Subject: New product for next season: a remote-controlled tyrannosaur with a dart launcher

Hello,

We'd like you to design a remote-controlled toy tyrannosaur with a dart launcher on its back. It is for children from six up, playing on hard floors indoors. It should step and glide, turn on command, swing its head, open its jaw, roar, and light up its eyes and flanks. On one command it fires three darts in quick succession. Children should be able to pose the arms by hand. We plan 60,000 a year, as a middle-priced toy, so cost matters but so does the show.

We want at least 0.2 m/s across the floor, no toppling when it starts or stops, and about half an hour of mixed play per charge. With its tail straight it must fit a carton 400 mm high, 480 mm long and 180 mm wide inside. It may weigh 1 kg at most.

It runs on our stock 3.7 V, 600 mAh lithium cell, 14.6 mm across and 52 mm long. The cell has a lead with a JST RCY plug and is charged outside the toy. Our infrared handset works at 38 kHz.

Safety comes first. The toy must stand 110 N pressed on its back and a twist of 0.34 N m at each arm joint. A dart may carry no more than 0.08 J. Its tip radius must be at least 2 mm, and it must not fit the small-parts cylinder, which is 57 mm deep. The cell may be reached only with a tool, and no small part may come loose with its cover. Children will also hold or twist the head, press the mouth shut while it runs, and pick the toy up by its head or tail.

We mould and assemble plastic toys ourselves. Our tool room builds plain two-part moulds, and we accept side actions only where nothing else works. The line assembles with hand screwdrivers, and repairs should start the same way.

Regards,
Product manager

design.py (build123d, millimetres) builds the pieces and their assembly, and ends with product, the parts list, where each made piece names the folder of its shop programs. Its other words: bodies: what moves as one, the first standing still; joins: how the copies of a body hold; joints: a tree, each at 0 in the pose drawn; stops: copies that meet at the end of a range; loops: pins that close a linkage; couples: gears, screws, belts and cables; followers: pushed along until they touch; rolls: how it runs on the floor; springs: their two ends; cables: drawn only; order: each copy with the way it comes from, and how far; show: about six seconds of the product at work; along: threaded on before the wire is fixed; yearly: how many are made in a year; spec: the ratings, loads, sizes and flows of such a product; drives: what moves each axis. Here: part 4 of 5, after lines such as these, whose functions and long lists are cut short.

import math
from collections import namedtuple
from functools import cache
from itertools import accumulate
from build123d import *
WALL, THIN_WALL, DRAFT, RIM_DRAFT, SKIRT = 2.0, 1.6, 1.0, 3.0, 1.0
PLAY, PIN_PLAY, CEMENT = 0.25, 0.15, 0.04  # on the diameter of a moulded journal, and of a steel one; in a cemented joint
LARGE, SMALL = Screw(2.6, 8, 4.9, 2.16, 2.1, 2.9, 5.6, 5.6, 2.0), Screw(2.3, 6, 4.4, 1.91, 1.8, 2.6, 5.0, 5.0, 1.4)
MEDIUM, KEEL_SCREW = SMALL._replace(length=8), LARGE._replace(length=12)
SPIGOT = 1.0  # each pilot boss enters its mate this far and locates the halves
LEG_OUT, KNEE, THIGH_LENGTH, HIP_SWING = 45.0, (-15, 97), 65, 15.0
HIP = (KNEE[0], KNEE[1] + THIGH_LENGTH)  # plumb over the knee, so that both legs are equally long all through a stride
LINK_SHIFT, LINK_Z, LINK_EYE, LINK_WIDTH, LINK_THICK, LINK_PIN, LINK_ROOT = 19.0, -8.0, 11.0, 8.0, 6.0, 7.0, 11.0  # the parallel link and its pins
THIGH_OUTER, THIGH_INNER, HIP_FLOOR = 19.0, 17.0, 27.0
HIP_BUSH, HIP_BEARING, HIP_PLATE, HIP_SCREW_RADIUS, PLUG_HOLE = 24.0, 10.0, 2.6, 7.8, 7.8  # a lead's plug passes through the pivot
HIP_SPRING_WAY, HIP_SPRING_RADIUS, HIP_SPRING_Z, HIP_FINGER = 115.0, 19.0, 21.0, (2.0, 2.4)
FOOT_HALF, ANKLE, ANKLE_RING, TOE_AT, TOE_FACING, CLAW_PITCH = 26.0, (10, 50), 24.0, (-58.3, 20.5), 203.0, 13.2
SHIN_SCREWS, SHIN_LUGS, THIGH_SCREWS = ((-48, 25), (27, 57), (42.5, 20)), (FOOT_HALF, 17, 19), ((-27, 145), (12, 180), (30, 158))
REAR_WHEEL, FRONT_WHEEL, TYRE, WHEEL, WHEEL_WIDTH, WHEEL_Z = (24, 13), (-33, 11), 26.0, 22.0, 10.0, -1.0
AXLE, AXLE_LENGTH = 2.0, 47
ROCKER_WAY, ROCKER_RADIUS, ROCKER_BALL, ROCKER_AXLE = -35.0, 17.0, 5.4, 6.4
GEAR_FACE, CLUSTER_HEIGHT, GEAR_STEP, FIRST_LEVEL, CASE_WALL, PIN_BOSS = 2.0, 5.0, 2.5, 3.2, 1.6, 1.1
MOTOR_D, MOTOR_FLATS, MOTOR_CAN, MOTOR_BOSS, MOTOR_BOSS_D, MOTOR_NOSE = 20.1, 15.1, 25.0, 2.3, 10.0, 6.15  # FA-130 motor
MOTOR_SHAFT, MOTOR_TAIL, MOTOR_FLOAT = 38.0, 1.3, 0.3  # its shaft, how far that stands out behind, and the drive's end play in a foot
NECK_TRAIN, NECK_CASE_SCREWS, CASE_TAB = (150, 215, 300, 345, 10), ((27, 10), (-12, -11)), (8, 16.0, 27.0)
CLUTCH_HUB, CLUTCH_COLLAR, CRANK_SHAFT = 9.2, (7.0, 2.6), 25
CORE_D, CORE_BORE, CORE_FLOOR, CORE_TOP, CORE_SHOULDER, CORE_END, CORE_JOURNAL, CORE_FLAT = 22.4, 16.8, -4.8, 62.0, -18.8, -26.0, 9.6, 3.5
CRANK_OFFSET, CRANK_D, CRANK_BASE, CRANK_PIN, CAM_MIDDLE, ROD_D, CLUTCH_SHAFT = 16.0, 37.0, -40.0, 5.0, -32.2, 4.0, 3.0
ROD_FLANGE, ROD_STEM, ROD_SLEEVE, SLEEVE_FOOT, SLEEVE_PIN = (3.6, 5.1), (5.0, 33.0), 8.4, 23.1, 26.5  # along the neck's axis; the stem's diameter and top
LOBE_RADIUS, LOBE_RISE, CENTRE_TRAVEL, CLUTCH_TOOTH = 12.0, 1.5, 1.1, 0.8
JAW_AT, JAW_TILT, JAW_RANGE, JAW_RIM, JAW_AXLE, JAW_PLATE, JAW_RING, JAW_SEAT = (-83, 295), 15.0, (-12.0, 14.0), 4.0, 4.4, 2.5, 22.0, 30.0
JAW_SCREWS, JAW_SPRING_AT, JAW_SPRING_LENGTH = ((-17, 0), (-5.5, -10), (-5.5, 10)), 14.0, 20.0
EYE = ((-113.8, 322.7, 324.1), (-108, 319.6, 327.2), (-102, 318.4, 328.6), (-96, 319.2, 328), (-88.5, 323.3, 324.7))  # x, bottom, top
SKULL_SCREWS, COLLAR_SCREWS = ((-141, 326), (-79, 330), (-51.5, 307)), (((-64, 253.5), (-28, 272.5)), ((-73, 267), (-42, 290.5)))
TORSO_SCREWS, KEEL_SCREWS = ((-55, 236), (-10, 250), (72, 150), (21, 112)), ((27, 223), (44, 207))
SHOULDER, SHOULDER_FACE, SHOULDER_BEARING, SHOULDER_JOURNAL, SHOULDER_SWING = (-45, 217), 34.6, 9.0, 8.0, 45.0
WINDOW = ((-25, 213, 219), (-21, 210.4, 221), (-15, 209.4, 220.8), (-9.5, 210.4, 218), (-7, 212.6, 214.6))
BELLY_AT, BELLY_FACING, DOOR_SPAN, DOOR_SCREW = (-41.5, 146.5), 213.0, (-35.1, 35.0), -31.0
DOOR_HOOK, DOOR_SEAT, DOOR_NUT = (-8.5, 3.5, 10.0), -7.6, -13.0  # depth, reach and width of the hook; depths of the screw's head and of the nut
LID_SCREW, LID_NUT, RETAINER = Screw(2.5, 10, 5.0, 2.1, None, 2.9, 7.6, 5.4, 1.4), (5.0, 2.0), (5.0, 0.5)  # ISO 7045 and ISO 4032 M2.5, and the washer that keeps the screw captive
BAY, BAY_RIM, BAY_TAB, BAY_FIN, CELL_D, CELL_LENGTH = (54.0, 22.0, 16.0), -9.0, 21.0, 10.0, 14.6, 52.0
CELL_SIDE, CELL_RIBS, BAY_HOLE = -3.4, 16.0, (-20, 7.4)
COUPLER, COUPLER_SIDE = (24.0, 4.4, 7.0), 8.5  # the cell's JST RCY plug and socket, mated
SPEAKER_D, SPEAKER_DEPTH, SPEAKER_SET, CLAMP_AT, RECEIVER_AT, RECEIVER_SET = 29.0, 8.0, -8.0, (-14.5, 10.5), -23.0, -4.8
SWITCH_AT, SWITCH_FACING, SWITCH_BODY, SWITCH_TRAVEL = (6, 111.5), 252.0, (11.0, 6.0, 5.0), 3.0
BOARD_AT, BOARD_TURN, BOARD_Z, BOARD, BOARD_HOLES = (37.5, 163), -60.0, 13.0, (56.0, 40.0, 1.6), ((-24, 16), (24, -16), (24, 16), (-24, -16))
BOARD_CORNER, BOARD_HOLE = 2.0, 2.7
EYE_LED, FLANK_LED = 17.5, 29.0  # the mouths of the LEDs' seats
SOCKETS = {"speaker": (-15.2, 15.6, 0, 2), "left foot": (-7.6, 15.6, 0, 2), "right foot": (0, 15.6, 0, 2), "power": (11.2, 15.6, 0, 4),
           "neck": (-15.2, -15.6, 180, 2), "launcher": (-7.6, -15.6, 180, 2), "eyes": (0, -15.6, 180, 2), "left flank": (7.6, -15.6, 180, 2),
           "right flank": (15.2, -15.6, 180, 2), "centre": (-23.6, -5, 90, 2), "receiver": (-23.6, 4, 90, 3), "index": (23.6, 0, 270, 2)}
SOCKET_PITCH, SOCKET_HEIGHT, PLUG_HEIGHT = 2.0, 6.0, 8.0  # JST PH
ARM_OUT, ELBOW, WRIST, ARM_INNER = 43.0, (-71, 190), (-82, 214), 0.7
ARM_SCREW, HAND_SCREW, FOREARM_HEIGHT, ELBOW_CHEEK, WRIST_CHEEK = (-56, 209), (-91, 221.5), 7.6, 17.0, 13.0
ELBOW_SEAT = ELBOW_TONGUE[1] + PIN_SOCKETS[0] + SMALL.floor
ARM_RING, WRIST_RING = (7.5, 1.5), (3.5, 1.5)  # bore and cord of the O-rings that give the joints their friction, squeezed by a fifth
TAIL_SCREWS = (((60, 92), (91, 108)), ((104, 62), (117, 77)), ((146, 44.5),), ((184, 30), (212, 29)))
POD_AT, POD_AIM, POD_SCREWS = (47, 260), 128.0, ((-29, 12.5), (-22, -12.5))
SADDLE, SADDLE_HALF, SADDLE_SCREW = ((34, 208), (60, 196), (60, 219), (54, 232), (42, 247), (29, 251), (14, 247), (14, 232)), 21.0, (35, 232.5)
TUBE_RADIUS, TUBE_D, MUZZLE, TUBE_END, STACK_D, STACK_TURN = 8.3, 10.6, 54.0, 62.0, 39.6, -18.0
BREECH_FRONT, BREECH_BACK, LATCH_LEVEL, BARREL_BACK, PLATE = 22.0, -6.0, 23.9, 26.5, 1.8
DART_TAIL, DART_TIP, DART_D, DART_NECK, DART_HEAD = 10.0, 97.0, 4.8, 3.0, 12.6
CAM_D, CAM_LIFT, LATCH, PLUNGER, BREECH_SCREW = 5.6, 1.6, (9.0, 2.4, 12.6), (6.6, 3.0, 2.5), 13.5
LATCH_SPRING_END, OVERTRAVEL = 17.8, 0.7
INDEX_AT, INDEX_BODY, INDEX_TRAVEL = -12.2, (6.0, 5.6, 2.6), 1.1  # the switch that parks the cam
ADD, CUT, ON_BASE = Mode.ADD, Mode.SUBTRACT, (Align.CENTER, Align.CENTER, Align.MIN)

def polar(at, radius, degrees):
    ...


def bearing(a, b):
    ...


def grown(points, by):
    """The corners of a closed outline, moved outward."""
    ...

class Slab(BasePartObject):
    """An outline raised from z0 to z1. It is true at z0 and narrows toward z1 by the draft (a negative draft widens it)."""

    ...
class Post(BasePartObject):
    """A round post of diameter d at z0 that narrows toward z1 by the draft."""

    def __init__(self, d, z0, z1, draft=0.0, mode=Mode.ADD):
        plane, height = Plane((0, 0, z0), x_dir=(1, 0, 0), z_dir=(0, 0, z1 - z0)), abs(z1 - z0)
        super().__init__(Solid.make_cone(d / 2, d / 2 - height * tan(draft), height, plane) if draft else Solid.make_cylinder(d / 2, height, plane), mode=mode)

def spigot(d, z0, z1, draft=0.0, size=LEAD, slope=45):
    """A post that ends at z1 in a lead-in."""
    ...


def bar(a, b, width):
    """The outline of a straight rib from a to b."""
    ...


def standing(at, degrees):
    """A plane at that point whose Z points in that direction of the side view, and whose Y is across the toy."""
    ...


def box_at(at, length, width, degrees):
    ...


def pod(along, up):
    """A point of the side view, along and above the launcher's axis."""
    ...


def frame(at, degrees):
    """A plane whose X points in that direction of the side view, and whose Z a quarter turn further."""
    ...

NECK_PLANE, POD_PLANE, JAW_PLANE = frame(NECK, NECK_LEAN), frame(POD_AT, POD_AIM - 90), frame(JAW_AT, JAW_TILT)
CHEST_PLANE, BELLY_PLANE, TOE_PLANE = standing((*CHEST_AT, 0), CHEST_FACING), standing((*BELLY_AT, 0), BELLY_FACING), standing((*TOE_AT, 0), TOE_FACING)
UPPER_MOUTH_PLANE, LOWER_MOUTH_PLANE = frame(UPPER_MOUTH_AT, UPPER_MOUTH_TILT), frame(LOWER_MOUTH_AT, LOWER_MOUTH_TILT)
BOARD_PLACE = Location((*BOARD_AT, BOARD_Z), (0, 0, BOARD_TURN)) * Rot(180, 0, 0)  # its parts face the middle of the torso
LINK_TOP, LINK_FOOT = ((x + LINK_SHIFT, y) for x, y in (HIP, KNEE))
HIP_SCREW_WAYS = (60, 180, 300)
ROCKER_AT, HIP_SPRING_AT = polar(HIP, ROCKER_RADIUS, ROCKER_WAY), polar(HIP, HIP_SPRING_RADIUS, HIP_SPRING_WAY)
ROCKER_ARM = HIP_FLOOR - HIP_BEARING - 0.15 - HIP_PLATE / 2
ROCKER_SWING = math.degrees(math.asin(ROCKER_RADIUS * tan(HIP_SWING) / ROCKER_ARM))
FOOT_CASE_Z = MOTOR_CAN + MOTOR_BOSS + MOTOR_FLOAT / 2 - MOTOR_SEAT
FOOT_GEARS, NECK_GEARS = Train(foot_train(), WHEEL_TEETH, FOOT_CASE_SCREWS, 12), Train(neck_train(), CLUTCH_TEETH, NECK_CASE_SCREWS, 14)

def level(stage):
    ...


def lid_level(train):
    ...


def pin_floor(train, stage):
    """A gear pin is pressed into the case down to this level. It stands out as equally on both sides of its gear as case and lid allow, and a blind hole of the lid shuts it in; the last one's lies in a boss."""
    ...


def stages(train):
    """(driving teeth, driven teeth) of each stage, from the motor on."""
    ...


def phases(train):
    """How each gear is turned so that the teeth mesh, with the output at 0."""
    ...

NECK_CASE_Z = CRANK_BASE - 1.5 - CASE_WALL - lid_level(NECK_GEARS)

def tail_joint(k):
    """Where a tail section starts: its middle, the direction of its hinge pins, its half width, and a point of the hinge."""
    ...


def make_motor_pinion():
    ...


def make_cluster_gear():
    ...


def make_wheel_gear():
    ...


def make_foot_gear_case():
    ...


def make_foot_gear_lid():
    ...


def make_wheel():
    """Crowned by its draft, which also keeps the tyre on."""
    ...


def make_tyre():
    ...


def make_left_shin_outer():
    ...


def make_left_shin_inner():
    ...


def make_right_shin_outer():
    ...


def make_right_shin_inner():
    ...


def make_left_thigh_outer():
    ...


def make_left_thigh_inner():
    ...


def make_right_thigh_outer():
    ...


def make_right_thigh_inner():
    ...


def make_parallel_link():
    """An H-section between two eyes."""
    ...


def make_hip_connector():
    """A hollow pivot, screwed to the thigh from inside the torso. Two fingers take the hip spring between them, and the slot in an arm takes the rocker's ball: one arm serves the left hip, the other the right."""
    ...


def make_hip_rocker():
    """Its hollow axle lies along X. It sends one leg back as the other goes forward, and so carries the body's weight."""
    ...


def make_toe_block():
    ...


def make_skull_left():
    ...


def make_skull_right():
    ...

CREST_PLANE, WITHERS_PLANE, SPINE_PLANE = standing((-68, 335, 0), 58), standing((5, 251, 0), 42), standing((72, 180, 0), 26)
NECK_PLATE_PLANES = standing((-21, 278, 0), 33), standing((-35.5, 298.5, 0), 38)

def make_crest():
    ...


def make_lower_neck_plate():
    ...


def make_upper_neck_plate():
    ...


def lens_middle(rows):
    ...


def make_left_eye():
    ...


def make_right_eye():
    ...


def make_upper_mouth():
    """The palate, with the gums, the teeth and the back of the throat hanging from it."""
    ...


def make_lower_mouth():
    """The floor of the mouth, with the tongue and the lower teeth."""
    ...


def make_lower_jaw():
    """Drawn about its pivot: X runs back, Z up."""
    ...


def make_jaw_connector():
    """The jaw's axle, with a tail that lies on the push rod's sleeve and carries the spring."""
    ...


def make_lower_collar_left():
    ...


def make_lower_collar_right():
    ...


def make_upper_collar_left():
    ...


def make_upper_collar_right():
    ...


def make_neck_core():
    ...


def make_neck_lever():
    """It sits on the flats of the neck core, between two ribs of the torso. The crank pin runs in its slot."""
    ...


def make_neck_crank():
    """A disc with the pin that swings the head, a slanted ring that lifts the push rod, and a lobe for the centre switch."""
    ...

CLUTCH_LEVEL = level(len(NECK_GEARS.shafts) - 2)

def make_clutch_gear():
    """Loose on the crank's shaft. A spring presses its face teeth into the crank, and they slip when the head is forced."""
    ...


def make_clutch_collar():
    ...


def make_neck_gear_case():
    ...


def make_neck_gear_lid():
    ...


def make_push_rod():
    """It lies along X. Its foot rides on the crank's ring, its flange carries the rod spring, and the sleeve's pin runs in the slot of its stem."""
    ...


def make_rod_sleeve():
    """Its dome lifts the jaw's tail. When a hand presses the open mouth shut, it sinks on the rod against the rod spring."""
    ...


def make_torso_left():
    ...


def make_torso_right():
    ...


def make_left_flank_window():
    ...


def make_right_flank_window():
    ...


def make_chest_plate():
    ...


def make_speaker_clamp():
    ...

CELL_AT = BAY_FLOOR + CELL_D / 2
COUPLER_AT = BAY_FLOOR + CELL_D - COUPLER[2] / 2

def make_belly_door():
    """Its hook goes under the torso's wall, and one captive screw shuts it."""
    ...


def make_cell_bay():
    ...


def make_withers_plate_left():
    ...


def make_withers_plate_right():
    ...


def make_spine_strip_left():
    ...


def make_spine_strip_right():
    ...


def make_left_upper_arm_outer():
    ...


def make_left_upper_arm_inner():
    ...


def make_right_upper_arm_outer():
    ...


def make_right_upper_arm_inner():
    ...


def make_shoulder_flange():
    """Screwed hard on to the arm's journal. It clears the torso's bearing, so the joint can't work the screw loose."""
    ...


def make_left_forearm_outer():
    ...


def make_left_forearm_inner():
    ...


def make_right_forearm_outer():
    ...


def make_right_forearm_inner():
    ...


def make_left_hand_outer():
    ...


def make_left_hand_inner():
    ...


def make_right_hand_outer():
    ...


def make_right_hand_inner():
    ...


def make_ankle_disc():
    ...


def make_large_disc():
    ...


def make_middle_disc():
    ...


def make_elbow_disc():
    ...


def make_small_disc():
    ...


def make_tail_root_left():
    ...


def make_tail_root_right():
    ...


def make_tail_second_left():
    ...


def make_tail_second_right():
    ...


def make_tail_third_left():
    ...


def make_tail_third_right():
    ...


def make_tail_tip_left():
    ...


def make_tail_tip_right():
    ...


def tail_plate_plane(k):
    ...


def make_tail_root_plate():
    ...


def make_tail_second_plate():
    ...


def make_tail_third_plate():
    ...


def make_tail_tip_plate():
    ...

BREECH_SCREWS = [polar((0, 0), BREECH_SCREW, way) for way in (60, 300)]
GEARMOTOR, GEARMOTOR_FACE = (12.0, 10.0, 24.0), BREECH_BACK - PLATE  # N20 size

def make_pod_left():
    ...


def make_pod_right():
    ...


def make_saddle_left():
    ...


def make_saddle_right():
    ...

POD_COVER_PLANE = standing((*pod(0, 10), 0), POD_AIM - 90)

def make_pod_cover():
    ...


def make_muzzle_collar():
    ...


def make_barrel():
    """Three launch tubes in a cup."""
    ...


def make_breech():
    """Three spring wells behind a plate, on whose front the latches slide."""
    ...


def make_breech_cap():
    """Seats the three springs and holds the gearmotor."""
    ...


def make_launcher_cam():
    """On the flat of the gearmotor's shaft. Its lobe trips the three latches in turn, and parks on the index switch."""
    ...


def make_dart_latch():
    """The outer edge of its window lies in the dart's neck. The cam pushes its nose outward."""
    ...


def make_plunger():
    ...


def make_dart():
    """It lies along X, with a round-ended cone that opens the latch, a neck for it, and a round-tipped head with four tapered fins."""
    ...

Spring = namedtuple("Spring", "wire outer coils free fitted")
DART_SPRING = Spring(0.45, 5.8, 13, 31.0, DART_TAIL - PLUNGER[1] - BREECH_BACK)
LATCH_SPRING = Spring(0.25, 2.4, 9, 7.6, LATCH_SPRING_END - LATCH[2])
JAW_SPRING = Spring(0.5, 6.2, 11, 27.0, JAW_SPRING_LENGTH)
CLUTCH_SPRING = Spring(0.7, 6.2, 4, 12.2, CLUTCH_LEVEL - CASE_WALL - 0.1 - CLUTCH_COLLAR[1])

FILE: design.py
ROD_SPRING = Spring(0.6, 7.0, 7, 22.5, SLEEVE_FOOT - ROD_FLANGE[1])
HIP_SPRING = Spring(0.55, 7.0, 6, 15.4, 13.0)


def coil(spring):
    with BuildPart() as tube:
        Post(spring.outer, 0, spring.fitted)
        Post(spring.outer - 2 * spring.wire, -1, spring.fitted + 1, mode=CUT)
    return tube.part


def make_dart_spring():
    return coil(DART_SPRING)


def make_latch_spring():
    return coil(LATCH_SPRING)


def make_jaw_spring():
    return coil(JAW_SPRING)


def make_clutch_spring():
    return coil(CLUTCH_SPRING)


def make_rod_spring():
    return coil(ROD_SPRING)


def make_hip_spring():
    return coil(HIP_SPRING)


def make_main_board():
    with BuildPart() as board:
        with BuildSketch():
            RectangleRounded(*BOARD[:2], BOARD_CORNER)
            with Locations(*BOARD_HOLES):
                Circle(BOARD_HOLE / 2, mode=CUT)
        extrude(amount=BOARD[2])
    return board.part


def tapping_screw(screw):
    with BuildPart() as part:
        with BuildSketch(Plane.XZ):
            Polygon((0, -screw.length), (0.25, -screw.length), (screw.d / 2, 0.8 * screw.d - screw.length), (screw.d / 2, 0), (screw.head / 2, 0),
                    (screw.head / 2, 0.58 * screw.head_height), (screw.head / 3, screw.head_height), (0, screw.head_height), align=None)
        revolve(axis=Axis.Z)
    return part.part


def make_screw():
    return tapping_screw(LARGE)


def make_small_screw():
    return tapping_screw(SMALL)


def make_medium_screw():
    return tapping_screw(MEDIUM)


def make_keel_screw():
    return tapping_screw(KEEL_SCREW)


def make_door_screw():
    screw = LID_SCREW
    with BuildPart() as part:
        spigot(screw.d, 0, -screw.length)
        Post(screw.head, 0, screw.head_height)
        chamfer(part.edges().sort_by(Axis.Z)[-1], 1.05)
    return part.part


def make_door_nut():
    with BuildPart() as nut:
        with BuildSketch():
            RegularPolygon(LID_NUT[0] / 2, 6, major_radius=False)
            Circle(LID_SCREW.d / 2, mode=CUT)
        extrude(amount=LID_NUT[1])
    return nut.part


def make_retaining_washer():
    with BuildPart() as washer:
        Post(RETAINER[0], 0, RETAINER[1])
        Post(LID_SCREW.d - 0.04, -1, 1, mode=CUT)
    return washer.part


def dowel(d, length):
    with BuildPart() as pin:
        Post(d, 0, length)
        chamfer(pin.edges().filter_by(GeomType.CIRCLE), d / 10)
    return pin.part


def make_wheel_axle():
    return dowel(AXLE, AXLE_LENGTH)


def make_foot_gear_pin():
    return dowel(AXLE, FOOT_GEARS.pin)


def make_neck_gear_pin():
    return dowel(AXLE, NECK_GEARS.pin)


def make_crank_shaft():
    return dowel(CLUTCH_SHAFT, CRANK_SHAFT)


def make_sleeve_pin():
    return dowel(AXLE, 8)


def o_ring(bore, cord):
    with BuildPart() as ring:
        Torus((bore + cord) / 2, cord / 2)
    return ring.part


def make_arm_ring():
    return o_ring(*ARM_RING)


def make_wrist_ring():
    return o_ring(*WRIST_RING)


def make_motor():
    """A 130-size brushed motor, without its rotor. Its face is at z = 0."""
    with BuildPart() as motor:
        with BuildSketch():
            Circle(MOTOR_D / 2)
            Rectangle(MOTOR_D + 1, MOTOR_FLATS, mode=Mode.INTERSECT)
        extrude(amount=-MOTOR_CAN)
        fillet(motor.faces().sort_by(Axis.Z)[-1].edges(), 1)
        Post(MOTOR_BOSS_D, -MOTOR_CAN, -MOTOR_CAN - MOTOR_BOSS)
        Post(MOTOR_NOSE, 0, 1.6)
        Post(AXLE + 0.04, -MOTOR_SHAFT, 2, mode=CUT)
        Post(12.6, -19, -3, mode=CUT)
    return motor.part


def make_motor_rotor():
    with BuildPart() as rotor:
        end = -MOTOR_CAN - MOTOR_BOSS - MOTOR_TAIL
        Post(AXLE, end, end + MOTOR_SHAFT)
        Post(12, -18.9, -3.1)
    return rotor.part


def make_gearmotor():
    with BuildPart() as motor:
        Slab(box_at((0, 0), *GEARMOTOR[:2], 0), 0, -9, 0)
        with BuildSketch(Plane.XY.offset(-9)):
            Circle(GEARMOTOR[0] / 2)
            Rectangle(GEARMOTOR[0] + 1, GEARMOTOR[1], mode=Mode.INTERSECT)
        extrude(amount=9 - GEARMOTOR[2])
        Post(4, 0, 0.7)
        Post(3.04, -8, 1, mode=CUT)
    return motor.part


def make_gearmotor_shaft():
    with BuildPart() as shaft:
        Post(3, -7.9, 10)
        Slab(box_at((2, 0), 2, 4, 0), 1.95, 11, 0, mode=CUT)
    return shaft.part


def make_cell():
    with BuildPart() as cell:
        Cylinder(CELL_D / 2, CELL_LENGTH, rotation=(0, 90, 0))
        fillet(cell.edges().filter_by(GeomType.CIRCLE), 1)
    return cell.part


def make_speaker():
    with BuildPart() as speaker:
        Post(SPEAKER_D, 0, -2.5)
        Post(SPEAKER_D - 4, -2.5, -4.5, 60)
        Post(14, -4.5, -SPEAKER_DEPTH)
    return speaker.part


def make_receiver():
    with BuildPart() as receiver:
        Slab(box_at((0, 0), 7, 6, 0), 0, -3.2, 0)
        Post(3, 0, 1.4, 20)
    return receiver.part


def make_led():
    with BuildPart() as led:
        Post(3, 0, 5.2)
        fillet(led.edges().sort_by(Axis.Z)[-1], 1.4)
        Post(3.8, 0, 1)
        Slab(box_at((0, 0), 3, 0.5, 0), 0, -4, 0)
    return led.part


def plug_outline(pins, grow=0.0):
    """The shank of a JST PH plug, with its key."""
    x = SOCKET_PITCH * (pins - 1) / 2 + 1.35
    return grown(((-x, -1.7), (x, -1.7), (x, 1.2), (0.8, 1.2), (0.8, 1.7), (-0.8, 1.7), (-0.8, 1.2), (-x, 1.2)), grow)


def header(pins):
    with BuildPart() as part:
        Box(SOCKET_PITCH * (pins - 1) + 3.9, 4.5, SOCKET_HEIGHT, align=ON_BASE)
        Slab(plug_outline(pins), 1.2, SOCKET_HEIGHT + 1, 0, mode=CUT)
    return part.part


def housing(pins):
    with BuildPart() as part:
        Slab(plug_outline(pins, 0.015), 1.2, SOCKET_HEIGHT, 0)
        Slab(box_at((0, 0), SOCKET_PITCH * (pins - 1) + 3.8, 4.4, 0), SOCKET_HEIGHT, PLUG_HEIGHT, 0)
    return part.part


def make_socket():
    return header(2)


def make_plug():
    return housing(2)


def make_receiver_socket():
    return header(3)


def make_receiver_plug():
    return housing(3)


def make_power_socket():
    """The only one of four pins: the cell's and the switch's leads share it, so that no other plug can be put on the supply."""
    return header(4)


def make_power_plug():
    return housing(4)


def coupler_shank(grow=0.0):
    """The nose of a JST RCY plug, with its key."""
    with BuildPart() as shank:
        with Locations(Plane.YZ):
            Slab(((-1.4, -2.7), (1.4, -2.7), (1.4, 1.9), (0.6, 2.7), (-1.4, 2.7)), -5, 4, 0, grow)
    return shank.part


def make_cell_socket():
    with BuildPart() as socket:
        with Locations((-COUPLER[0] / 2, 0)):
            Box(COUPLER[0] / 2 + 3, *COUPLER[1:], align=(Align.MIN, Align.CENTER, Align.CENTER))
        add(coupler_shank(), mode=CUT)
    return socket.part


def make_cell_plug():
    with BuildPart() as plug:
        with Locations((COUPLER[0] / 2, 0)):
            Box(COUPLER[0] / 2 - 3, *COUPLER[1:], align=(Align.MAX, Align.CENTER, Align.CENTER))
        add(coupler_shank(0.015))
    return plug.part


def make_power_switch():
    length, width, depth = SWITCH_BODY
    with BuildPart() as switch:
        Box(length, width, depth)
        Slab(box_at((0, 0), 5 + SWITCH_TRAVEL, 3.6, 0), -1, depth / 2 - 0.6, 0, mode=CUT)
        Slab(box_at((0, 0), 3.2 + SWITCH_TRAVEL, 3.1, 0), 0, depth, 0, mode=CUT)
        Slab(box_at((0, 0), 6, 0.6, 0), -depth / 2, -depth / 2 - 3.5, 0)
    return switch.part


def make_power_switch_knob():
    with BuildPart() as knob:
        Slab(box_at((0, 0), 5, 3.5, 0), -0.95, SWITCH_BODY[2] / 2 - 0.65, 0)
        Slab(box_at((0, 0), 3, 3, 0), 0, 8, 0)
    return knob.part


LOBE_TIP = CRANK_OFFSET - CRANK_D / 2 - LOBE_RISE


def make_centre_switch():
    """A detector switch, screwed to the lid of the neck's gear case. The crank's lobe closes it when the head looks ahead."""
    (x, y), front = NECK_CASE_SCREWS[1], LOBE_TIP - 2
    with BuildPart() as switch:
        Slab(((x - 3.5, y - 3.5), (front, y - 3.5), (front, 3.5), (x - 3.5, 3.5)), 0, CASE_WALL, 0)
        Slab(box_at((front - 4, 0), 8, 7, 0), 0, 5.6, 0)
        Slab(box_at((front - 2, 0), 8.6, 3.06, 0), 1.67, 4.33, 0, mode=CUT)
        Slab(box_at((front - 5.05, 0), 2.5, 4.4, 0), 1.67, 4.33, 0, mode=CUT)
        with Locations((x, y)):
            Post(SMALL.clear, -1, 3, mode=CUT)
    return switch.part


def make_centre_switch_plunger():
    with BuildPart() as plunger:
        with BuildSketch(Plane.XY.offset(1.7)):
            with Locations((LOBE_TIP - 1.52, 0)):
                Circle(1.5)
                Rectangle(6.7, 3, align=(Align.MAX, Align.CENTER))
            with Locations((LOBE_TIP - 7.6, 0)):
                Rectangle(1.4, 4.3)
        extrude(amount=2.6)
    return plunger.part


def make_index_switch():
    """A detector switch between two latches. The cam's lobe closes it where the cam is to stop."""
    long, wide, high = INDEX_BODY
    with BuildPart() as switch:
        Slab(box_at((INDEX_AT, 0), long, wide, 0), 0, high, 0)
        Slab(bar((INDEX_AT, 0), (0, 0), 2.46), 0.57, high - 0.57, 0, mode=CUT)
        Slab(bar((INDEX_AT - 0.52, 0), (INDEX_AT + 0.52 + INDEX_TRAVEL, 0), 3.7), 0.57, high - 0.57, 0, mode=CUT)
    return switch.part


def make_index_switch_plunger():
    tip = -CAM_D / 2 - CAM_LIFT - 0.02
    with BuildPart() as plunger:
        with BuildSketch(Plane.XY.offset(0.6)):
            with Locations((tip - 1.2, 0)):
                Circle(1.2)
                Rectangle(tip - 1.2 - INDEX_AT, 2.4, align=(Align.MAX, Align.CENTER))
            with Locations((INDEX_AT, 0)):
                Rectangle(1, 3.6)
        extrude(amount=INDEX_BODY[2] - 1.2)
    return plunger.part


# ---------------------------------------------------------------- where everything stands

SIDE = Plane.XZ.location  # from the side view into the toy's frame
SIDES = {"left": 1, "right": -1}
LEG, ARM = ({name: SIDE * Pos(Z=way * out) for name, way in SIDES.items()} for out in (LEG_OUT, ARM_OUT))
ON_NECK, ON_POD, ON_JAW, ON_CHEST, ON_BELLY = (SIDE * plane.location for plane in (NECK_PLANE, POD_PLANE, JAW_PLANE, CHEST_PLANE, BELLY_PLANE))
CASES = {"left": (LEG["left"] * Pos(Z=FOOT_CASE_Z), FOOT_GEARS), "right": (LEG["right"] * Pos(Z=FOOT_CASE_Z), FOOT_GEARS), "neck": (ON_NECK * Pos(Z=NECK_CASE_Z), NECK_GEARS)}
ON_SWITCH = SIDE * standing((*SWITCH_AT, 0), SWITCH_FACING).location
IN_BAY = ON_BELLY * Pos(0, COUPLER_SIDE, COUPLER_AT)
HIP_SPRING_ENDS = [polar(HIP_SPRING_AT, way * HIP_SPRING.fitted / 2, HIP_SPRING_WAY + 90) for way in (-1, 1)]
ON_CLAMP = ON_CHEST * Location((0, 0, SPEAKER_SET - SPEAKER_DEPTH - CASE_WALL), (0, 0, bearing((0, 0), CLAMP_AT)))
ON_STACK = ON_POD * Rot(Z=STACK_TURN)
ON_TUBES = [ON_STACK * Rot(Z=way) for way in (0, 240, 120)]
ALONG_Z = Rot(0, -90, 0)  # turns a piece's X into Z


def facing(at, z, way, turn=0):
    """A place at that point of the side view, z out from the middle, that looks left (1) or right (-1)."""
    return Plane((*at, way * z), x_dir=(*polar((0, 0), 1, turn), 0), z_dir=(0, 0, way)).location


def seated(places, screw, base=SIDE, way=-1):
    return [base * facing(at, SPIGOT + screw.floor, way) for at in places]


def gear_place(case, shaft, z):
    base, train = CASES[case]
    return base * Location((*train.shafts[shaft], z), (0, 0, phases(train)[shaft]))


HIP_PLACES = {name: SIDE * Pos(Z=way * (LEG_OUT - THIGH_INNER)) * facing(HIP, 0, -way, HIP_SPRING_WAY) for name, way in SIDES.items()}
FLANGE_PLACES = {name: SIDE * Pos(Z=way * (SHOULDER_FACE - SHOULDER_BEARING - 0.2)) * facing(SHOULDER, 0, -way) for name, way in SIDES.items()}
TAIL_NAMES = ("root", "second", "third", "tip")
SCREWS = {
    "Screw": {
        "torso": seated(TORSO_SCREWS, LARGE), "skull": seated(SKULL_SCREWS, LARGE), "jaw": [ON_JAW * Pos(*at, JAW_PLATE / 2) for at in JAW_SCREWS],
        **{f"{name} shin": seated(SHIN_SCREWS, LARGE, LEG[name], -way) for name, way in SIDES.items()},
        **{f"{name} thigh": seated((*THIGH_SCREWS, KNEE), LARGE, LEG[name], -way) for name, way in SIDES.items()},
        **{f"{name} hip": [HIP_PLACES[name] * Pos(*polar((0, 0), HIP_SCREW_RADIUS, way), SPIGOT + LARGE.floor) for way in HIP_SCREW_WAYS] for name in SIDES},
        **{f"tail {TAIL_NAMES[k]}": seated(TAIL_SCREWS[k], LARGE) for k in (0, 1)}},
    "Small screw": {
        **{f"{name} {part}": seated((at,), SMALL, ARM[name], -way) for name, way in SIDES.items() for part, at in (("upper arm", ARM_SCREW), ("hand", HAND_SCREW))},
        **{f"{name} forearm": [ARM[name] * facing(ELBOW, ELBOW_SEAT, -way)] for name, way in SIDES.items()},
        **{f"tail {TAIL_NAMES[k]}": seated(TAIL_SCREWS[k], SMALL) for k in (2, 3)},
        "lower collar": seated(COLLAR_SCREWS[0], SMALL), "upper collar": seated(COLLAR_SCREWS[1], SMALL), "pod": seated([pod(*at) for at in POD_SCREWS], SMALL),
        "saddle": [SIDE * facing(SADDLE_SCREW, WALL + 1.25, -1)]},
    "Medium screw": {
        **{f"{name} case": [base * facing(at, 0, -1) for at in train.screws] for name, (base, train) in CASES.items()},
        **{f"{name} shoulder": [FLANGE_PLACES[name] * Pos(Z=CASE_WALL)] for name in SIDES},
        "breech": [ON_STACK * facing(at, -GEARMOTOR_FACE, -1) for at in BREECH_SCREWS], "board": [SIDE * BOARD_PLACE * Pos(*at, BOARD[2]) for at in BOARD_HOLES],
        "speaker": [ON_CHEST * facing(CLAMP_AT, SPEAKER_DEPTH - SPEAKER_SET + CASE_WALL, -1)],
        "centre switch": [CASES["neck"][0] * Pos(*NECK_CASE_SCREWS[1], lid_level(NECK_GEARS) + 2 * CASE_WALL)]}}


def screws(*groups):
    """The names of the screws of these groups."""
    return [f"{kind}-{k}" for kind, found in SCREWS.items() for k, group in enumerate((g for g, places in found.items() for _ in places), 1) if group in groups]


def pair(at, z, turn=0, base=SIDE):
    return [base * facing(at, z, way, turn) for way in SIDES.values()]


def socket_place(lead):
    x, y, turn, _ = SOCKETS[lead]
    return SIDE * BOARD_PLACE * Location((x, y, BOARD[2]), (0, 0, turn))


def sockets(pins):
    return [socket_place(lead) for lead, (*_, count) in SOCKETS.items() if count == pins]


def tail_discs(k):
    return pair(tail_joint(k)[0], tail_joint(k)[2] + 0.1 + CEMENT, -50)


if __name__ == "__main__":
    screw, small_screw, cluster, wheel, axle, led = make_screw(), make_small_screw(), make_cluster_gear(), make_wheel(), make_wheel_axle(), make_led()
    tyre, motor, rotor, pinion, toes, link = make_tyre(), make_motor(), make_motor_rotor(), make_motor_pinion(), make_toe_block(), make_parallel_link()
    foot_case, foot_lid, wheel_gear, foot_pin, neck_pin = make_foot_gear_case(), make_foot_gear_lid(), make_wheel_gear(), make_foot_gear_pin(), make_neck_gear_pin()
    ankle_disc, large_disc, middle_disc, elbow_disc, small_disc = make_ankle_disc(), make_large_disc(), make_middle_disc(), make_elbow_disc(), make_small_disc()
    hip_spring = make_hip_spring()
    hip, flange, dart, latch, plunger, keel_screw = make_hip_connector(), make_shoulder_flange(), make_dart(), make_dart_latch(), make_plunger(), make_keel_screw()
    dart_spring, latch_spring, socket, plug, medium_screw = make_dart_spring(), make_latch_spring(), make_socket(), make_plug(), make_medium_screw()
    assembly = Compound(children=[
        SIDE * make_torso_left(),  # Torso left-1
        SIDE * make_torso_right(),  # Torso right-1
        ON_CHEST * make_chest_plate(),  # Chest plate-1
        ON_BELLY * make_belly_door(),  # Belly door-1
        ON_BELLY * make_cell_bay(),  # Cell bay-1
        ON_BELLY * Pos(0, CELL_SIDE, CELL_AT) * make_cell(),  # Cell-1
        IN_BAY * make_cell_socket(),  # Cell socket-1
        IN_BAY * make_cell_plug(),  # Cell plug-1
        ON_BELLY * Pos(DOOR_SCREW, 0, DOOR_SEAT) * make_door_screw(),  # Door screw-1
        ON_BELLY * Pos(DOOR_SCREW, 0, BAY_RIM - 1.4) * make_retaining_washer(),  # Retaining washer-1
        ON_BELLY * Location((DOOR_SCREW, 0, DOOR_NUT - LID_NUT[1]), (0, 0, 30)) * make_door_nut(),  # Door nut-1
        ON_CHEST * Pos(Z=SPEAKER_SET) * make_speaker(),  # Speaker-1
        ON_CLAMP * make_speaker_clamp(),  # Speaker clamp-1
        ON_CHEST * Pos(RECEIVER_AT, 0, RECEIVER_SET) * make_receiver(),  # Receiver-1
        ON_SWITCH * make_power_switch(),  # Power switch-1
        ON_SWITCH * Pos(X=SWITCH_TRAVEL / 2) * make_power_switch_knob(),  # Power switch knob-1
        SIDE * BOARD_PLACE * make_main_board(),  # Main board-1
        SIDE * make_left_flank_window(),  # Left flank window-1
        SIDE * make_right_flank_window(),  # Right flank window-1
        *[place * led for rows, z in ((WINDOW, FLANK_LED), (EYE, EYE_LED)) for place in pair(lens_middle(rows), z - 1)],  # LED
        SIDE * WITHERS_PLANE.location * make_withers_plate_left(),  # Withers plate left-1
        SIDE * WITHERS_PLANE.location * make_withers_plate_right(),  # Withers plate right-1
        SIDE * SPINE_PLANE.location * make_spine_strip_left(),  # Spine strip left-1
        SIDE * SPINE_PLANE.location * make_spine_strip_right(),  # Spine strip right-1

        LEG["left"] * make_left_thigh_outer(),  # Left thigh outer-1
        LEG["left"] * make_left_thigh_inner(),  # Left thigh inner-1
        LEG["right"] * make_right_thigh_outer(),  # Right thigh outer-1
        LEG["right"] * make_right_thigh_inner(),  # Right thigh inner-1
        LEG["left"] * make_left_shin_outer(),  # Left shin outer-1
        LEG["left"] * make_left_shin_inner(),  # Left shin inner-1
        LEG["right"] * make_right_shin_outer(),  # Right shin outer-1
        LEG["right"] * make_right_shin_inner(),  # Right shin inner-1
        *[leg * TOE_PLANE.location * Pos(Z=CEMENT) * toes for leg in LEG.values()],  # Toe block
        *[place * ankle_disc for leg in LEG.values() for place in pair(ANKLE, FOOT_HALF + 0.4 + CEMENT, 0, leg)],  # Ankle disc
        *[place * link for place in pair(polar(LINK_FOOT, THIGH_LENGTH / 2, 90), LEG_OUT + LINK_Z, 90)],  # Parallel link
        *[place * hip for place in HIP_PLACES.values()],  # Hip connector
        *[SIDE * standing((*HIP_SPRING_ENDS[0], way * HIP_SPRING_Z), HIP_SPRING_WAY + 90).location * hip_spring for way in SIDES.values()],  # Hip spring
        SIDE * frame(ROCKER_AT, ROCKER_WAY).location * make_hip_rocker(),  # Hip rocker-1
        *[leg * Pos(*at, WHEEL_Z) * wheel for leg in LEG.values() for at in (REAR_WHEEL, FRONT_WHEEL)],  # Wheel
        *[leg * Pos(*at, -AXLE_LENGTH / 2) * axle for leg in LEG.values() for at in (REAR_WHEEL, FRONT_WHEEL)],  # Wheel axle
        *[leg * Pos(*REAR_WHEEL, WHEEL_Z) * tyre for leg in LEG.values()],  # Tyre
        *[CASES[name][0] * foot_case for name in SIDES],  # Foot gear case
        *[CASES[name][0] * foot_lid for name in SIDES],  # Foot gear lid
        *[gear_place(name, -1, level(3)) * wheel_gear for name in SIDES],  # Wheel gear
        *[CASES[name][0] * Pos(*at, pin_floor(FOOT_GEARS, k)) * foot_pin for name in SIDES for k, at in enumerate(FOOT_GEARS.shafts[1:-1])],  # Foot gear pin
        *[base * Pos(*train.shafts[0]) * motor for base, train in CASES.values()],  # Motor
        *[base * Pos(*train.shafts[0]) * rotor for base, train in CASES.values()],  # Motor rotor
        *[gear_place(name, 0, FIRST_LEVEL - 0.2) * pinion for name in CASES],  # Motor pinion
        *[gear_place(name, k, level(k - 1)) * cluster for name, (_, train) in CASES.items() for k in range(1, len(train.shafts) - 1)],  # Cluster gear

        CASES["neck"][0] * make_neck_gear_case(),  # Neck gear case-1
        CASES["neck"][0] * make_neck_gear_lid(),  # Neck gear lid-1
        *[CASES["neck"][0] * Pos(*at, pin_floor(NECK_GEARS, k)) * neck_pin for k, at in enumerate(NECK_GEARS.shafts[1:-1])],  # Neck gear pin
        CASES["neck"][0] * Pos(Z=lid_level(NECK_GEARS) + CASE_WALL) * make_centre_switch(),  # Centre switch-1
        CASES["neck"][0] * Pos(Z=lid_level(NECK_GEARS) + CASE_WALL) * make_centre_switch_plunger(),  # Centre switch plunger-1
        gear_place("neck", -1, 0) * make_crank_shaft(),  # Crank shaft-1
        gear_place("neck", -1, CASE_WALL + 0.1) * make_clutch_collar(),  # Clutch collar-1
        gear_place("neck", -1, CLUTCH_LEVEL - CLUTCH_SPRING.fitted) * make_clutch_spring(),  # Clutch spring-1
        gear_place("neck", -1, CLUTCH_LEVEL) * make_clutch_gear(),  # Clutch gear-1
        ON_NECK * Pos(CRANK_OFFSET, 0, CRANK_BASE) * make_neck_crank(),  # Neck crank-1
        ON_NECK * Pos(Z=CORE_END) * make_neck_lever(),  # Neck lever-1
        ON_NECK * make_neck_core(),  # Neck core-1
        ON_NECK * ALONG_Z * make_push_rod(),  # Push rod-1
        ON_NECK * Pos(Z=ROD_FLANGE[1]) * make_rod_spring(),  # Rod spring-1
        ON_NECK * Rot(Z=90) * make_rod_sleeve(),  # Rod sleeve-1
        ON_NECK * Pos(4, 0, SLEEVE_PIN) * ALONG_Z * make_sleeve_pin(),  # Sleeve pin-1
        SIDE * make_lower_collar_left(),  # Lower collar left-1
        SIDE * make_lower_collar_right(),  # Lower collar right-1
        SIDE * make_upper_collar_left(),  # Upper collar left-1
        SIDE * make_upper_collar_right(),  # Upper collar right-1
        SIDE * NECK_PLATE_PLANES[0].location * make_lower_neck_plate(),  # Lower neck plate-1
        SIDE * NECK_PLATE_PLANES[1].location * make_upper_neck_plate(),  # Upper neck plate-1
        SIDE * make_skull_left(),  # Skull left-1
        SIDE * make_skull_right(),  # Skull right-1
        SIDE * CREST_PLANE.location * make_crest(),  # Crest-1

        SIDE * make_left_eye(),  # Left eye-1
        SIDE * make_right_eye(),  # Right eye-1
        SIDE * UPPER_MOUTH_PLANE.location * make_upper_mouth(),  # Upper mouth-1
        SIDE * LOWER_MOUTH_PLANE.location * Pos(Z=CEMENT) * make_lower_mouth(),  # Lower mouth-1
        ON_JAW * make_lower_jaw(),  # Lower jaw-1
        ON_JAW * make_jaw_connector(),  # Jaw connector-1
        ON_JAW * Pos(JAW_SPRING_AT, 0, JAW_PLATE / 2) * make_jaw_spring(),  # Jaw spring-1

        ARM["left"] * make_left_upper_arm_outer(),  # Left upper arm outer-1
        ARM["left"] * make_left_upper_arm_inner(),  # Left upper arm inner-1
        ARM["right"] * make_right_upper_arm_outer(),  # Right upper arm outer-1
        ARM["right"] * make_right_upper_arm_inner(),  # Right upper arm inner-1
        ARM["left"] * make_left_forearm_outer(),  # Left forearm outer-1
        ARM["left"] * make_left_forearm_inner(),  # Left forearm inner-1
        ARM["right"] * make_right_forearm_outer(),  # Right forearm outer-1
        ARM["right"] * make_right_forearm_inner(),  # Right forearm inner-1
        ARM["left"] * make_left_hand_outer(),  # Left hand outer-1
        ARM["left"] * make_left_hand_inner(),  # Left hand inner-1
        ARM["right"] * make_right_hand_outer(),  # Right hand outer-1
        ARM["right"] * make_right_hand_inner(),  # Right hand inner-1
        *[place * make_arm_ring() for place in pair(SHOULDER, SHOULDER_FACE - SHOULDER_BEARING + 1) + pair(ELBOW, ARM_OUT)],  # Arm ring
        *[place * make_wrist_ring() for place in pair(WRIST, ARM_OUT)],  # Wrist ring
        *[place * flange for place in FLANGE_PLACES.values()],  # Shoulder flange

        SIDE * make_tail_root_left(),  # Tail root left-1
        SIDE * make_tail_root_right(),  # Tail root right-1
        SIDE * make_tail_second_left(),  # Tail second left-1
        SIDE * make_tail_second_right(),  # Tail second right-1
        SIDE * make_tail_third_left(),  # Tail third left-1
        SIDE * make_tail_third_right(),  # Tail third right-1
        SIDE * make_tail_tip_left(),  # Tail tip left-1
        SIDE * make_tail_tip_right(),  # Tail tip right-1
        SIDE * tail_plate_plane(0).location * make_tail_root_plate(),  # Tail root plate-1
        SIDE * tail_plate_plane(1).location * make_tail_second_plate(),  # Tail second plate-1
        SIDE * tail_plate_plane(2).location * make_tail_third_plate(),  # Tail third plate-1
        SIDE * tail_plate_plane(3).location * make_tail_tip_plate(),  # Tail tip plate-1
        *[place * large_disc for place in tail_discs(0) + tail_discs(1)],  # Large disc
        *[place * middle_disc for place in tail_discs(2) + pair(JAW_AT, JAW_SEAT + CEMENT, -55)],  # Middle disc
        *[place * small_disc for place in tail_discs(3) + pair(WRIST, ARM_OUT + FOREARM_HEIGHT - 1.2 + CEMENT, 55)],  # Small disc
        *[place * elbow_disc for place in pair(ELBOW, ARM_OUT + FOREARM_HEIGHT - 0.4 + CEMENT, 55)],  # Elbow disc

        SIDE * make_saddle_left(),  # Saddle left-1
        SIDE * make_saddle_right(),  # Saddle right-1
        SIDE * make_pod_left(),  # Pod left-1
        SIDE * make_pod_right(),  # Pod right-1
        SIDE * POD_COVER_PLANE.location * make_pod_cover(),  # Pod cover-1
        ON_POD * make_muzzle_collar(),  # Muzzle collar-1
        ON_STACK * make_barrel(),  # Barrel-1
        ON_STACK * make_breech(),  # Breech-1
        ON_STACK * make_breech_cap(),  # Breech cap-1
        ON_POD * Pos(Z=GEARMOTOR_FACE) * make_gearmotor(),  # Gearmotor-1
        ON_STACK * Pos(Z=GEARMOTOR_FACE) * make_gearmotor_shaft(),  # Gearmotor shaft-1
        ON_STACK * make_launcher_cam(),  # Launcher cam-1
        ON_STACK * Pos(Z=BREECH_FRONT + PLATE) * make_index_switch(),  # Index switch-1
        ON_STACK * Pos(Z=BREECH_FRONT + PLATE) * make_index_switch_plunger(),  # Index switch plunger-1
        *[tube * Pos(Z=LATCH_LEVEL) * latch for tube in ON_TUBES],  # Dart latch
        *[tube * Pos(LATCH_SPRING_END, 0, LATCH_LEVEL + LATCH[1] / 2) * ALONG_Z * latch_spring for tube in ON_TUBES],  # Latch spring
        *[tube * Pos(TUBE_RADIUS, 0, DART_TAIL) * plunger for tube in ON_TUBES],  # Plunger
        *[tube * Pos(TUBE_RADIUS, 0, BREECH_BACK) * dart_spring for tube in ON_TUBES],  # Dart spring
        *[tube * Pos(X=TUBE_RADIUS) * Rot(Z=20) * ALONG_Z * dart for tube in ON_TUBES],  # Dart

        *[place * socket for place in sockets(2)],  # Socket
        *[place * plug for place in sockets(2)],  # Plug
        sockets(3)[0] * make_receiver_socket(),  # Receiver socket-1
        sockets(3)[0] * make_receiver_plug(),  # Receiver plug-1
        sockets(4)[0] * make_power_socket(),  # Power socket-1
        sockets(4)[0] * make_power_plug(),  # Power plug-1
        *[place * screw for places in SCREWS["Screw"].values() for place in places],  # Screw
        *[place * small_screw for places in SCREWS["Small screw"].values() for place in places],  # Small screw
        *[place * medium_screw for places in SCREWS["Medium screw"].values() for place in places],  # Medium screw
        *[SIDE * facing(at, WALL + 1.5, -1) * keel_screw for at in KEEL_SCREWS],  # Keel screw
    ])


# ---------------------------------------------------------------- the product

WHITE, BLUE, SILVER, RED, BLACK, IVORY = "#f3f1ef plastic", "#3c8cbe paint", "#b9bcc3 paint", "#b8141a plastic", "black plastic", "#ece6d6 plastic"
LEFT, RIGHT = [0, -1, 0], [0, 1, 0]
OUT, IN = {"left": LEFT, "right": RIGHT}, {"left": RIGHT, "right": LEFT}
LIMB_SHELLS = ("thigh", "shin", "upper arm", "forearm", "hand")
SPLIT_SHELLS = ("Torso", "Skull", "Lower collar", "Upper collar", *(f"Tail {name}" for name in TAIL_NAMES))
BACK_PLATES = {"Withers plate": WITHERS_PLANE, "Spine strip": SPINE_PLANE}
TAIL_DISC_NAMES = (("Large disc-1", "Large disc-2"), ("Large disc-3", "Large disc-4"), ("Middle disc-1", "Middle disc-2"), ("Small disc-1", "Small disc-2"))


def made(material, finish, *names):
    return {name: {"folder": name.lower().replace(" ", "_"), "material": material, "finish": finish} for name in names}


def bought(name, grams, finish, material):
    return {"bought": name, "grams": grams, "finish": finish, "material": material}


def numbered(name, *numbers):
    return [f"{name}-{k}" for k in numbers]


def halves(name):
    """The two shells of a split body: left and right, or outer and inner."""
    return [f"{name} {half}-1" for half in (("outer", "inner") if name.startswith(("Left", "Right")) else SIDES)]


def spot(at, z=0.0):
    """A point of the side view in the toy's frame."""
    return [at[0], -z, at[1]]


def on(place, *at):
    return list((place * Pos(*at)).position)


def axis_of(place, *way):
    return list((place * Pos(*way)).position - place.position)


def toward(degrees):
    return spot(polar((0, 0), 1, degrees))


def hinge(name, parent, at, axis, **more):
    return {"name": name, "type": "hinge", "on": parent, "moves": name, "at": at, "axis": axis, **more}


def slide(name, parent, at, axis, travel, **more):
    return {"name": name, "type": "slide", "on": parent, "moves": name, "at": at, "axis": axis, "range": travel, **more}


def both_ends(joint, travel, *between):
    return [{"joint": joint, "at": end, "between": list(between)} for end in travel]


def put(names, way=None, travel=60, **more):
    return {"put": [names] if isinstance(names, str) else list(names), **({"from": way, "travel": travel} if way else {}), **more}


def group(name, *steps):
    return {"group": name, "steps": list(steps)}


def closed(name, way, *inside):
    """The steps that lay these groups in the first shell of a split body, and screw the second one on from that way."""
    first, second = halves(name)
    return [put(first), *(put(part, way, 90) for part in inside), put(second, way), put(screws(name.lower()), way)]


pieces = {
    **made("ABS", WHITE, *(f"{name} {side}" for name in SPLIT_SHELLS for side in SIDES), "Chest plate", "Belly door", "Cell bay", "Speaker clamp", "Lower jaw", "Pod cover", "Muzzle collar",
           *(f"{side} {name} {half}" for side in ("Left", "Right") for name in LIMB_SHELLS for half in ("outer", "inner"))),
    **made("ABS", BLUE, "Crest", "Lower neck plate", "Upper neck plate", *(f"{name} {side}" for name in (*BACK_PLATES, "Saddle") for side in SIDES), *(f"Tail {name} plate" for name in TAIL_NAMES)),
    **made("ABS", SILVER, "Toe block", "Ankle disc", "Large disc", "Middle disc", "Elbow disc", "Small disc", "Pod left", "Pod right"),
    **made("ABS", RED, "Upper mouth", "Lower mouth", "Barrel"),
    **made("ABS", BLACK, "Foot gear case", "Foot gear lid", "Neck gear case", "Neck gear lid", "Breech", "Breech cap"),
    **made("acetal (POM)", IVORY, "Motor pinion", "Cluster gear", "Wheel gear", "Clutch gear", "Clutch collar", "Neck lever", "Neck core", "Push rod", "Rod sleeve",
           "Hip connector", "Shoulder flange", "Dart latch", "Plunger"),
    **made("PA6-GF30", BLACK, "Neck crank", "Hip rocker"), **made("PA6", IVORY, "Launcher cam"),
    **made("acetal (POM)", BLACK, "Wheel", "Parallel link"), **made("acetal (POM)", RED, "Jaw connector"),
    **made("PC", "#1c2433 plastic", "Left eye", "Right eye"), **made("PC", "#aeb2c4 plastic", "Left flank window", "Right flank window"),
    **made("PP", "#ff5a2c plastic", "Dart"), **made("rubber NR", "black rubber", "Tyre"), **made("FR4", "green plastic", "Main board"),
    **made("spring steel", "steel", "Dart spring", "Latch spring", "Jaw spring", "Clutch spring", "Rod spring", "Hip spring"),
    "Screw": {"bought": "TAPPING 2.6x8"}, "Small screw": {"bought": "TAPPING 2.3x6"}, "Medium screw": {"bought": "TAPPING 2.3x8"}, "Keel screw": {"bought": "TAPPING 2.6x12"},
    "Door screw": {"bought": "ISO7045 M2.5x10"}, "Door nut": {"bought": "ISO4032 M2.5"}, "Retaining washer": bought("screw retaining washer for M2.5, nylon", 0.01, IVORY, "PA6"),
    # The axles, the crank's shaft, the sleeve's pin and the motors' shafts are knurled where they are pressed in, and drawn plain
    "Wheel axle": bought(f"knurled axle 2 x {AXLE_LENGTH}, hardened steel", 1.15, "steel", "spring steel"), "Crank shaft": bought(f"knurled axle 3 x {CRANK_SHAFT}, hardened steel", 1.4, "steel", "spring steel"),
    "Foot gear pin": {"bought": f"ISO2338 2x{FOOT_GEARS.pin}"}, "Neck gear pin": {"bought": f"ISO2338 2x{NECK_GEARS.pin}"}, "Sleeve pin": bought("knurled pin 2 x 8, steel", 0.2, "steel", "steel"),
    "LED": {"bought": "LED 3"}, "Arm ring": {"bought": "ORING {}x{}".format(*ARM_RING)}, "Wrist ring": {"bought": "ORING {}x{}".format(*WRIST_RING)},
    "Motor": bought("brushed DC motor, size 130, 3.7 V 1 W, 9000 rpm, knurled shaft", 12, "zinc steel", "steel"),
    "Motor rotor": bought("brushed DC motor, size 130, 3.7 V 1 W, 9000 rpm, knurled shaft", 5, "steel", "steel"),
    "Gearmotor": bought("geared DC motor 150:1, size N20, 3.7 V 0.4 W", 9.5, "zinc steel", "steel"), "Gearmotor shaft": bought("geared DC motor 150:1, size N20, 3.7 V 0.4 W", 0.5, "steel", "steel"),
    "Cell": bought("lithium-ion cell 14500, 3.7 V 600 mAh, with lead, and protection board with thermistor", 20, "#2a63b8 plastic", "steel"),
    "Speaker": bought("speaker 29 mm, 8 ohm 0.5 W", 7, BLACK, "steel"), "Receiver": bought("infrared receiver 38 kHz, 2.7 to 5.5 V", 0.4, BLACK, "ABS"),
    "Power switch": bought("slide switch 6 V 3 A", 0.9, "zinc steel", "steel"), "Power switch knob": bought("slide switch 6 V 3 A", 0.1, BLACK, "PA6"),
    "Centre switch": bought("detector switch 16 V 0.1 A", 0.4, BLACK, "PA6"), "Centre switch plunger": bought("detector switch 16 V 0.1 A", 0.05, IVORY, "acetal (POM)"),
    "Index switch": bought("low detector switch 5 V 0.01 A", 0.12, BLACK, "PA6"), "Index switch plunger": bought("low detector switch 5 V 0.01 A", 0.03, IVORY, "acetal (POM)"),
    "Cell socket": bought("JST RCY socket, 3 A", 0.4, RED, "PA6"), "Cell plug": bought("JST RCY plug, 3 A", 0.4, RED, "PA6"),
    "Socket": bought("JST B2B-PH-K header, 2 A", 0.12, "white plastic", "PA6"), "Plug": bought("JST PHR-2 plug, 2 A", 0.12, "white plastic", "PA6"),
    "Receiver socket": bought("JST B3B-PH-K header, 2 A", 0.17, "white plastic", "PA6"), "Receiver plug": bought("JST PHR-3 plug, 2 A", 0.17, "white plastic", "PA6"),
    "Power socket": bought("JST B4B-PH-K header, 2 A", 0.22, "white plastic", "PA6"), "Power plug": bought("JST PHR-4 plug, 2 A", 0.22, "white plastic", "PA6")}
pieces["Cell bay"]["set"] = True
bodies, joints, joins, stops, loops, couples, followers, springs, order = {"torso": halves("Torso")}, [], [], [], [], [], [], [], []


def gear_train(name, parent, output, last_gear, number, case, lid, pins):
    """The bodies, hinges and meshes of a gear case, and the steps that fill it up to its last gear."""
    (base, train), first = CASES[name], 3 * number - 2
    axis, motor, rotor, pinion = axis_of(base, 0, 0, 1), *(f"{part}-{number}" for part in ("Motor", "Motor rotor", "Motor pinion"))
    gears = numbered("Cluster gear", *range(first, first + len(pins)))
    shafts = [f"{name} rotor", *(f"{name} gear {k}" for k in range(1, len(gears) + 1)), output]
    bodies.update({shafts[0]: [rotor, pinion], **{shaft: [gear] for shaft, gear in zip(shafts[1:], gears)}})
    joints.extend(hinge(shaft, parent, on(base, *at, 0), axis) for shaft, at in zip(shafts, train.shafts))
    couples.extend({"follows": a, "drive": b, "ratio": -large / small, "between": [driving, driven]}
                   for a, b, (small, large), driving, driven in zip(shafts, shafts[1:], stages(train), [pinion, *gears], [*gears, last_gear]))
    joins.extend([[pinion, rotor, "press"], [motor, case, "press"], *([pin, case, "press"] for pin in pins)])
    back = axis_of(base, 0, 0, -1)
    order.append(group(f"{name} gears", put(case), put(pins, axis), put((motor, rotor), back), *(put(gear, axis) for gear in (pinion, *gears)),
                       put(f"@{name} output", axis), put(lid, axis), put(screws(f"{name} case"), back)))


# Legs: each foot has its own motor. Equal speeds give a glide; driven in turn, the feet swing the thighs and the toy steps. A rocker sets the thighs against each other, so both feet stay at one height.
# Each hip spring holds its thigh plumb with 26 N mm, and its rate cancels the pull of the body's weight toward the stops: 0.4 N at each foot starts a step, and the legs come back by themselves.
# Parallel links keep the body upright. Its weight lies between hips and links, so it presses all their pins one way and takes up their play.
BALL_RUN = Vector(ROCKER_RADIUS * (1 / math.cos(math.radians(HIP_SWING)) - 1), ROCKER_ARM * (1 - math.cos(math.radians(ROCKER_SWING)))).normalized()  # along and across its slot
bodies["rocker"] = ["Hip rocker-1"]
joints.append(hinge("rocker", "torso", spot(ROCKER_AT), toward(ROCKER_WAY)))
for k, (side, way) in enumerate(SIDES.items(), 1):
    Side, z, rear, front, pins = side.title(), way * LEG_OUT, 2 * k - 1, 2 * k, numbered("Foot gear pin", 3 * k - 2, 3 * k - 1, 3 * k)
    thigh, shin, link = (f"{side} {part}" for part in ("thigh", "shin", "link"))
    (outer, inner), discs = halves(f"{Side} shin"), numbered("Ankle disc", rear, front)
    bodies |= {thigh: [*halves(f"{Side} thigh"), f"Hip connector-{k}", *screws(thigh, f"{side} hip")], link: [f"Parallel link-{k}"],
               shin: [outer, inner, *(f"{part}-{k}" for part in ("Toe block", "Foot gear case", "Foot gear lid", "Motor")), *discs, *pins, *screws(shin, f"{side} case")],
               f"{side} wheel": [f"Wheel-{rear}", f"Wheel axle-{rear}", f"Tyre-{k}", f"Wheel gear-{k}"], f"{side} front wheel": [f"Wheel-{front}", f"Wheel axle-{front}"]}
    joints += [hinge(thigh, "torso", spot(HIP, z), LEFT, range=[-HIP_SWING, HIP_SWING], holds_by="load") | {"name": f"{side} hip"},
               hinge(shin, thigh, spot(KNEE, z), LEFT) | {"name": f"{side} knee"}, hinge(link, "torso", spot(LINK_TOP, z + way * LINK_Z), LEFT),
               hinge(f"{side} front wheel", shin, spot(FRONT_WHEEL, z), LEFT)]
    stops += both_ends(f"{side} hip", (-HIP_SWING, HIP_SWING), f"{Side} thigh inner-1", f"Torso {side}-1")
    loops += [{"between": [link, shin], "at": spot(LINK_FOOT, z + way * LINK_Z), "axis": LEFT},
              {"between": [thigh, "rocker"], "at": spot(ROCKER_AT, way * ROCKER_ARM), "axis": LEFT, "type": "slot", "along": spot(polar((0, 0), BALL_RUN.X, ROCKER_WAY), -way * BALL_RUN.Y)}]
    springs.append({"copy": f"Hip spring-{k}", "window": True, **{end: [body, spot(at, way * HIP_SPRING_Z)] for end, body, at in zip(("from", "to"), ("torso", thigh), HIP_SPRING_ENDS)}})
    joins += [[f"Wheel-{n}", f"Wheel axle-{n}", "press"] for n in (rear, front)] + [[f"Wheel gear-{k}", f"Wheel axle-{rear}", "press"], [f"Tyre-{k}", f"Wheel-{rear}", "press"]]
    joins += [[f"Toe block-{k}", outer, "glue"]] + [[disc, half, "glue"] for disc, half in zip(discs, (outer, inner)[::way])]
    order.append(group(f"{side} output", put(f"Wheel axle-{rear}"), put(f"Wheel gear-{k}", LEFT)))
    gear_train(side, shin, f"{side} wheel", f"Wheel gear-{k}", k, f"Foot gear case-{k}", f"Foot gear lid-{k}", pins)
    order += [group(f"{side} tyred wheel", put(f"Wheel-{rear}"), put(f"Tyre-{k}", RIGHT)),
              group(f"{side} drive", put(f"@{side} gears"), put(f"@{side} tyred wheel", RIGHT)),
              group(f"{side} free wheel", put(f"Wheel axle-{front}"), put(f"Wheel-{front}", RIGHT)),
              group(f"{side} leg", *closed(f"{Side} shin", IN[side], f"Parallel link-{k}", f"@{side} drive", f"@{side} free wheel"),
                    put(f"Toe block-{k}", toward(TOE_FACING)), put(discs[0], LEFT), put(discs[1], RIGHT),
                    put(f"{Side} thigh outer-1", OUT[side]), put(f"{Side} thigh inner-1", IN[side]), put(screws(thigh), IN[side]))]
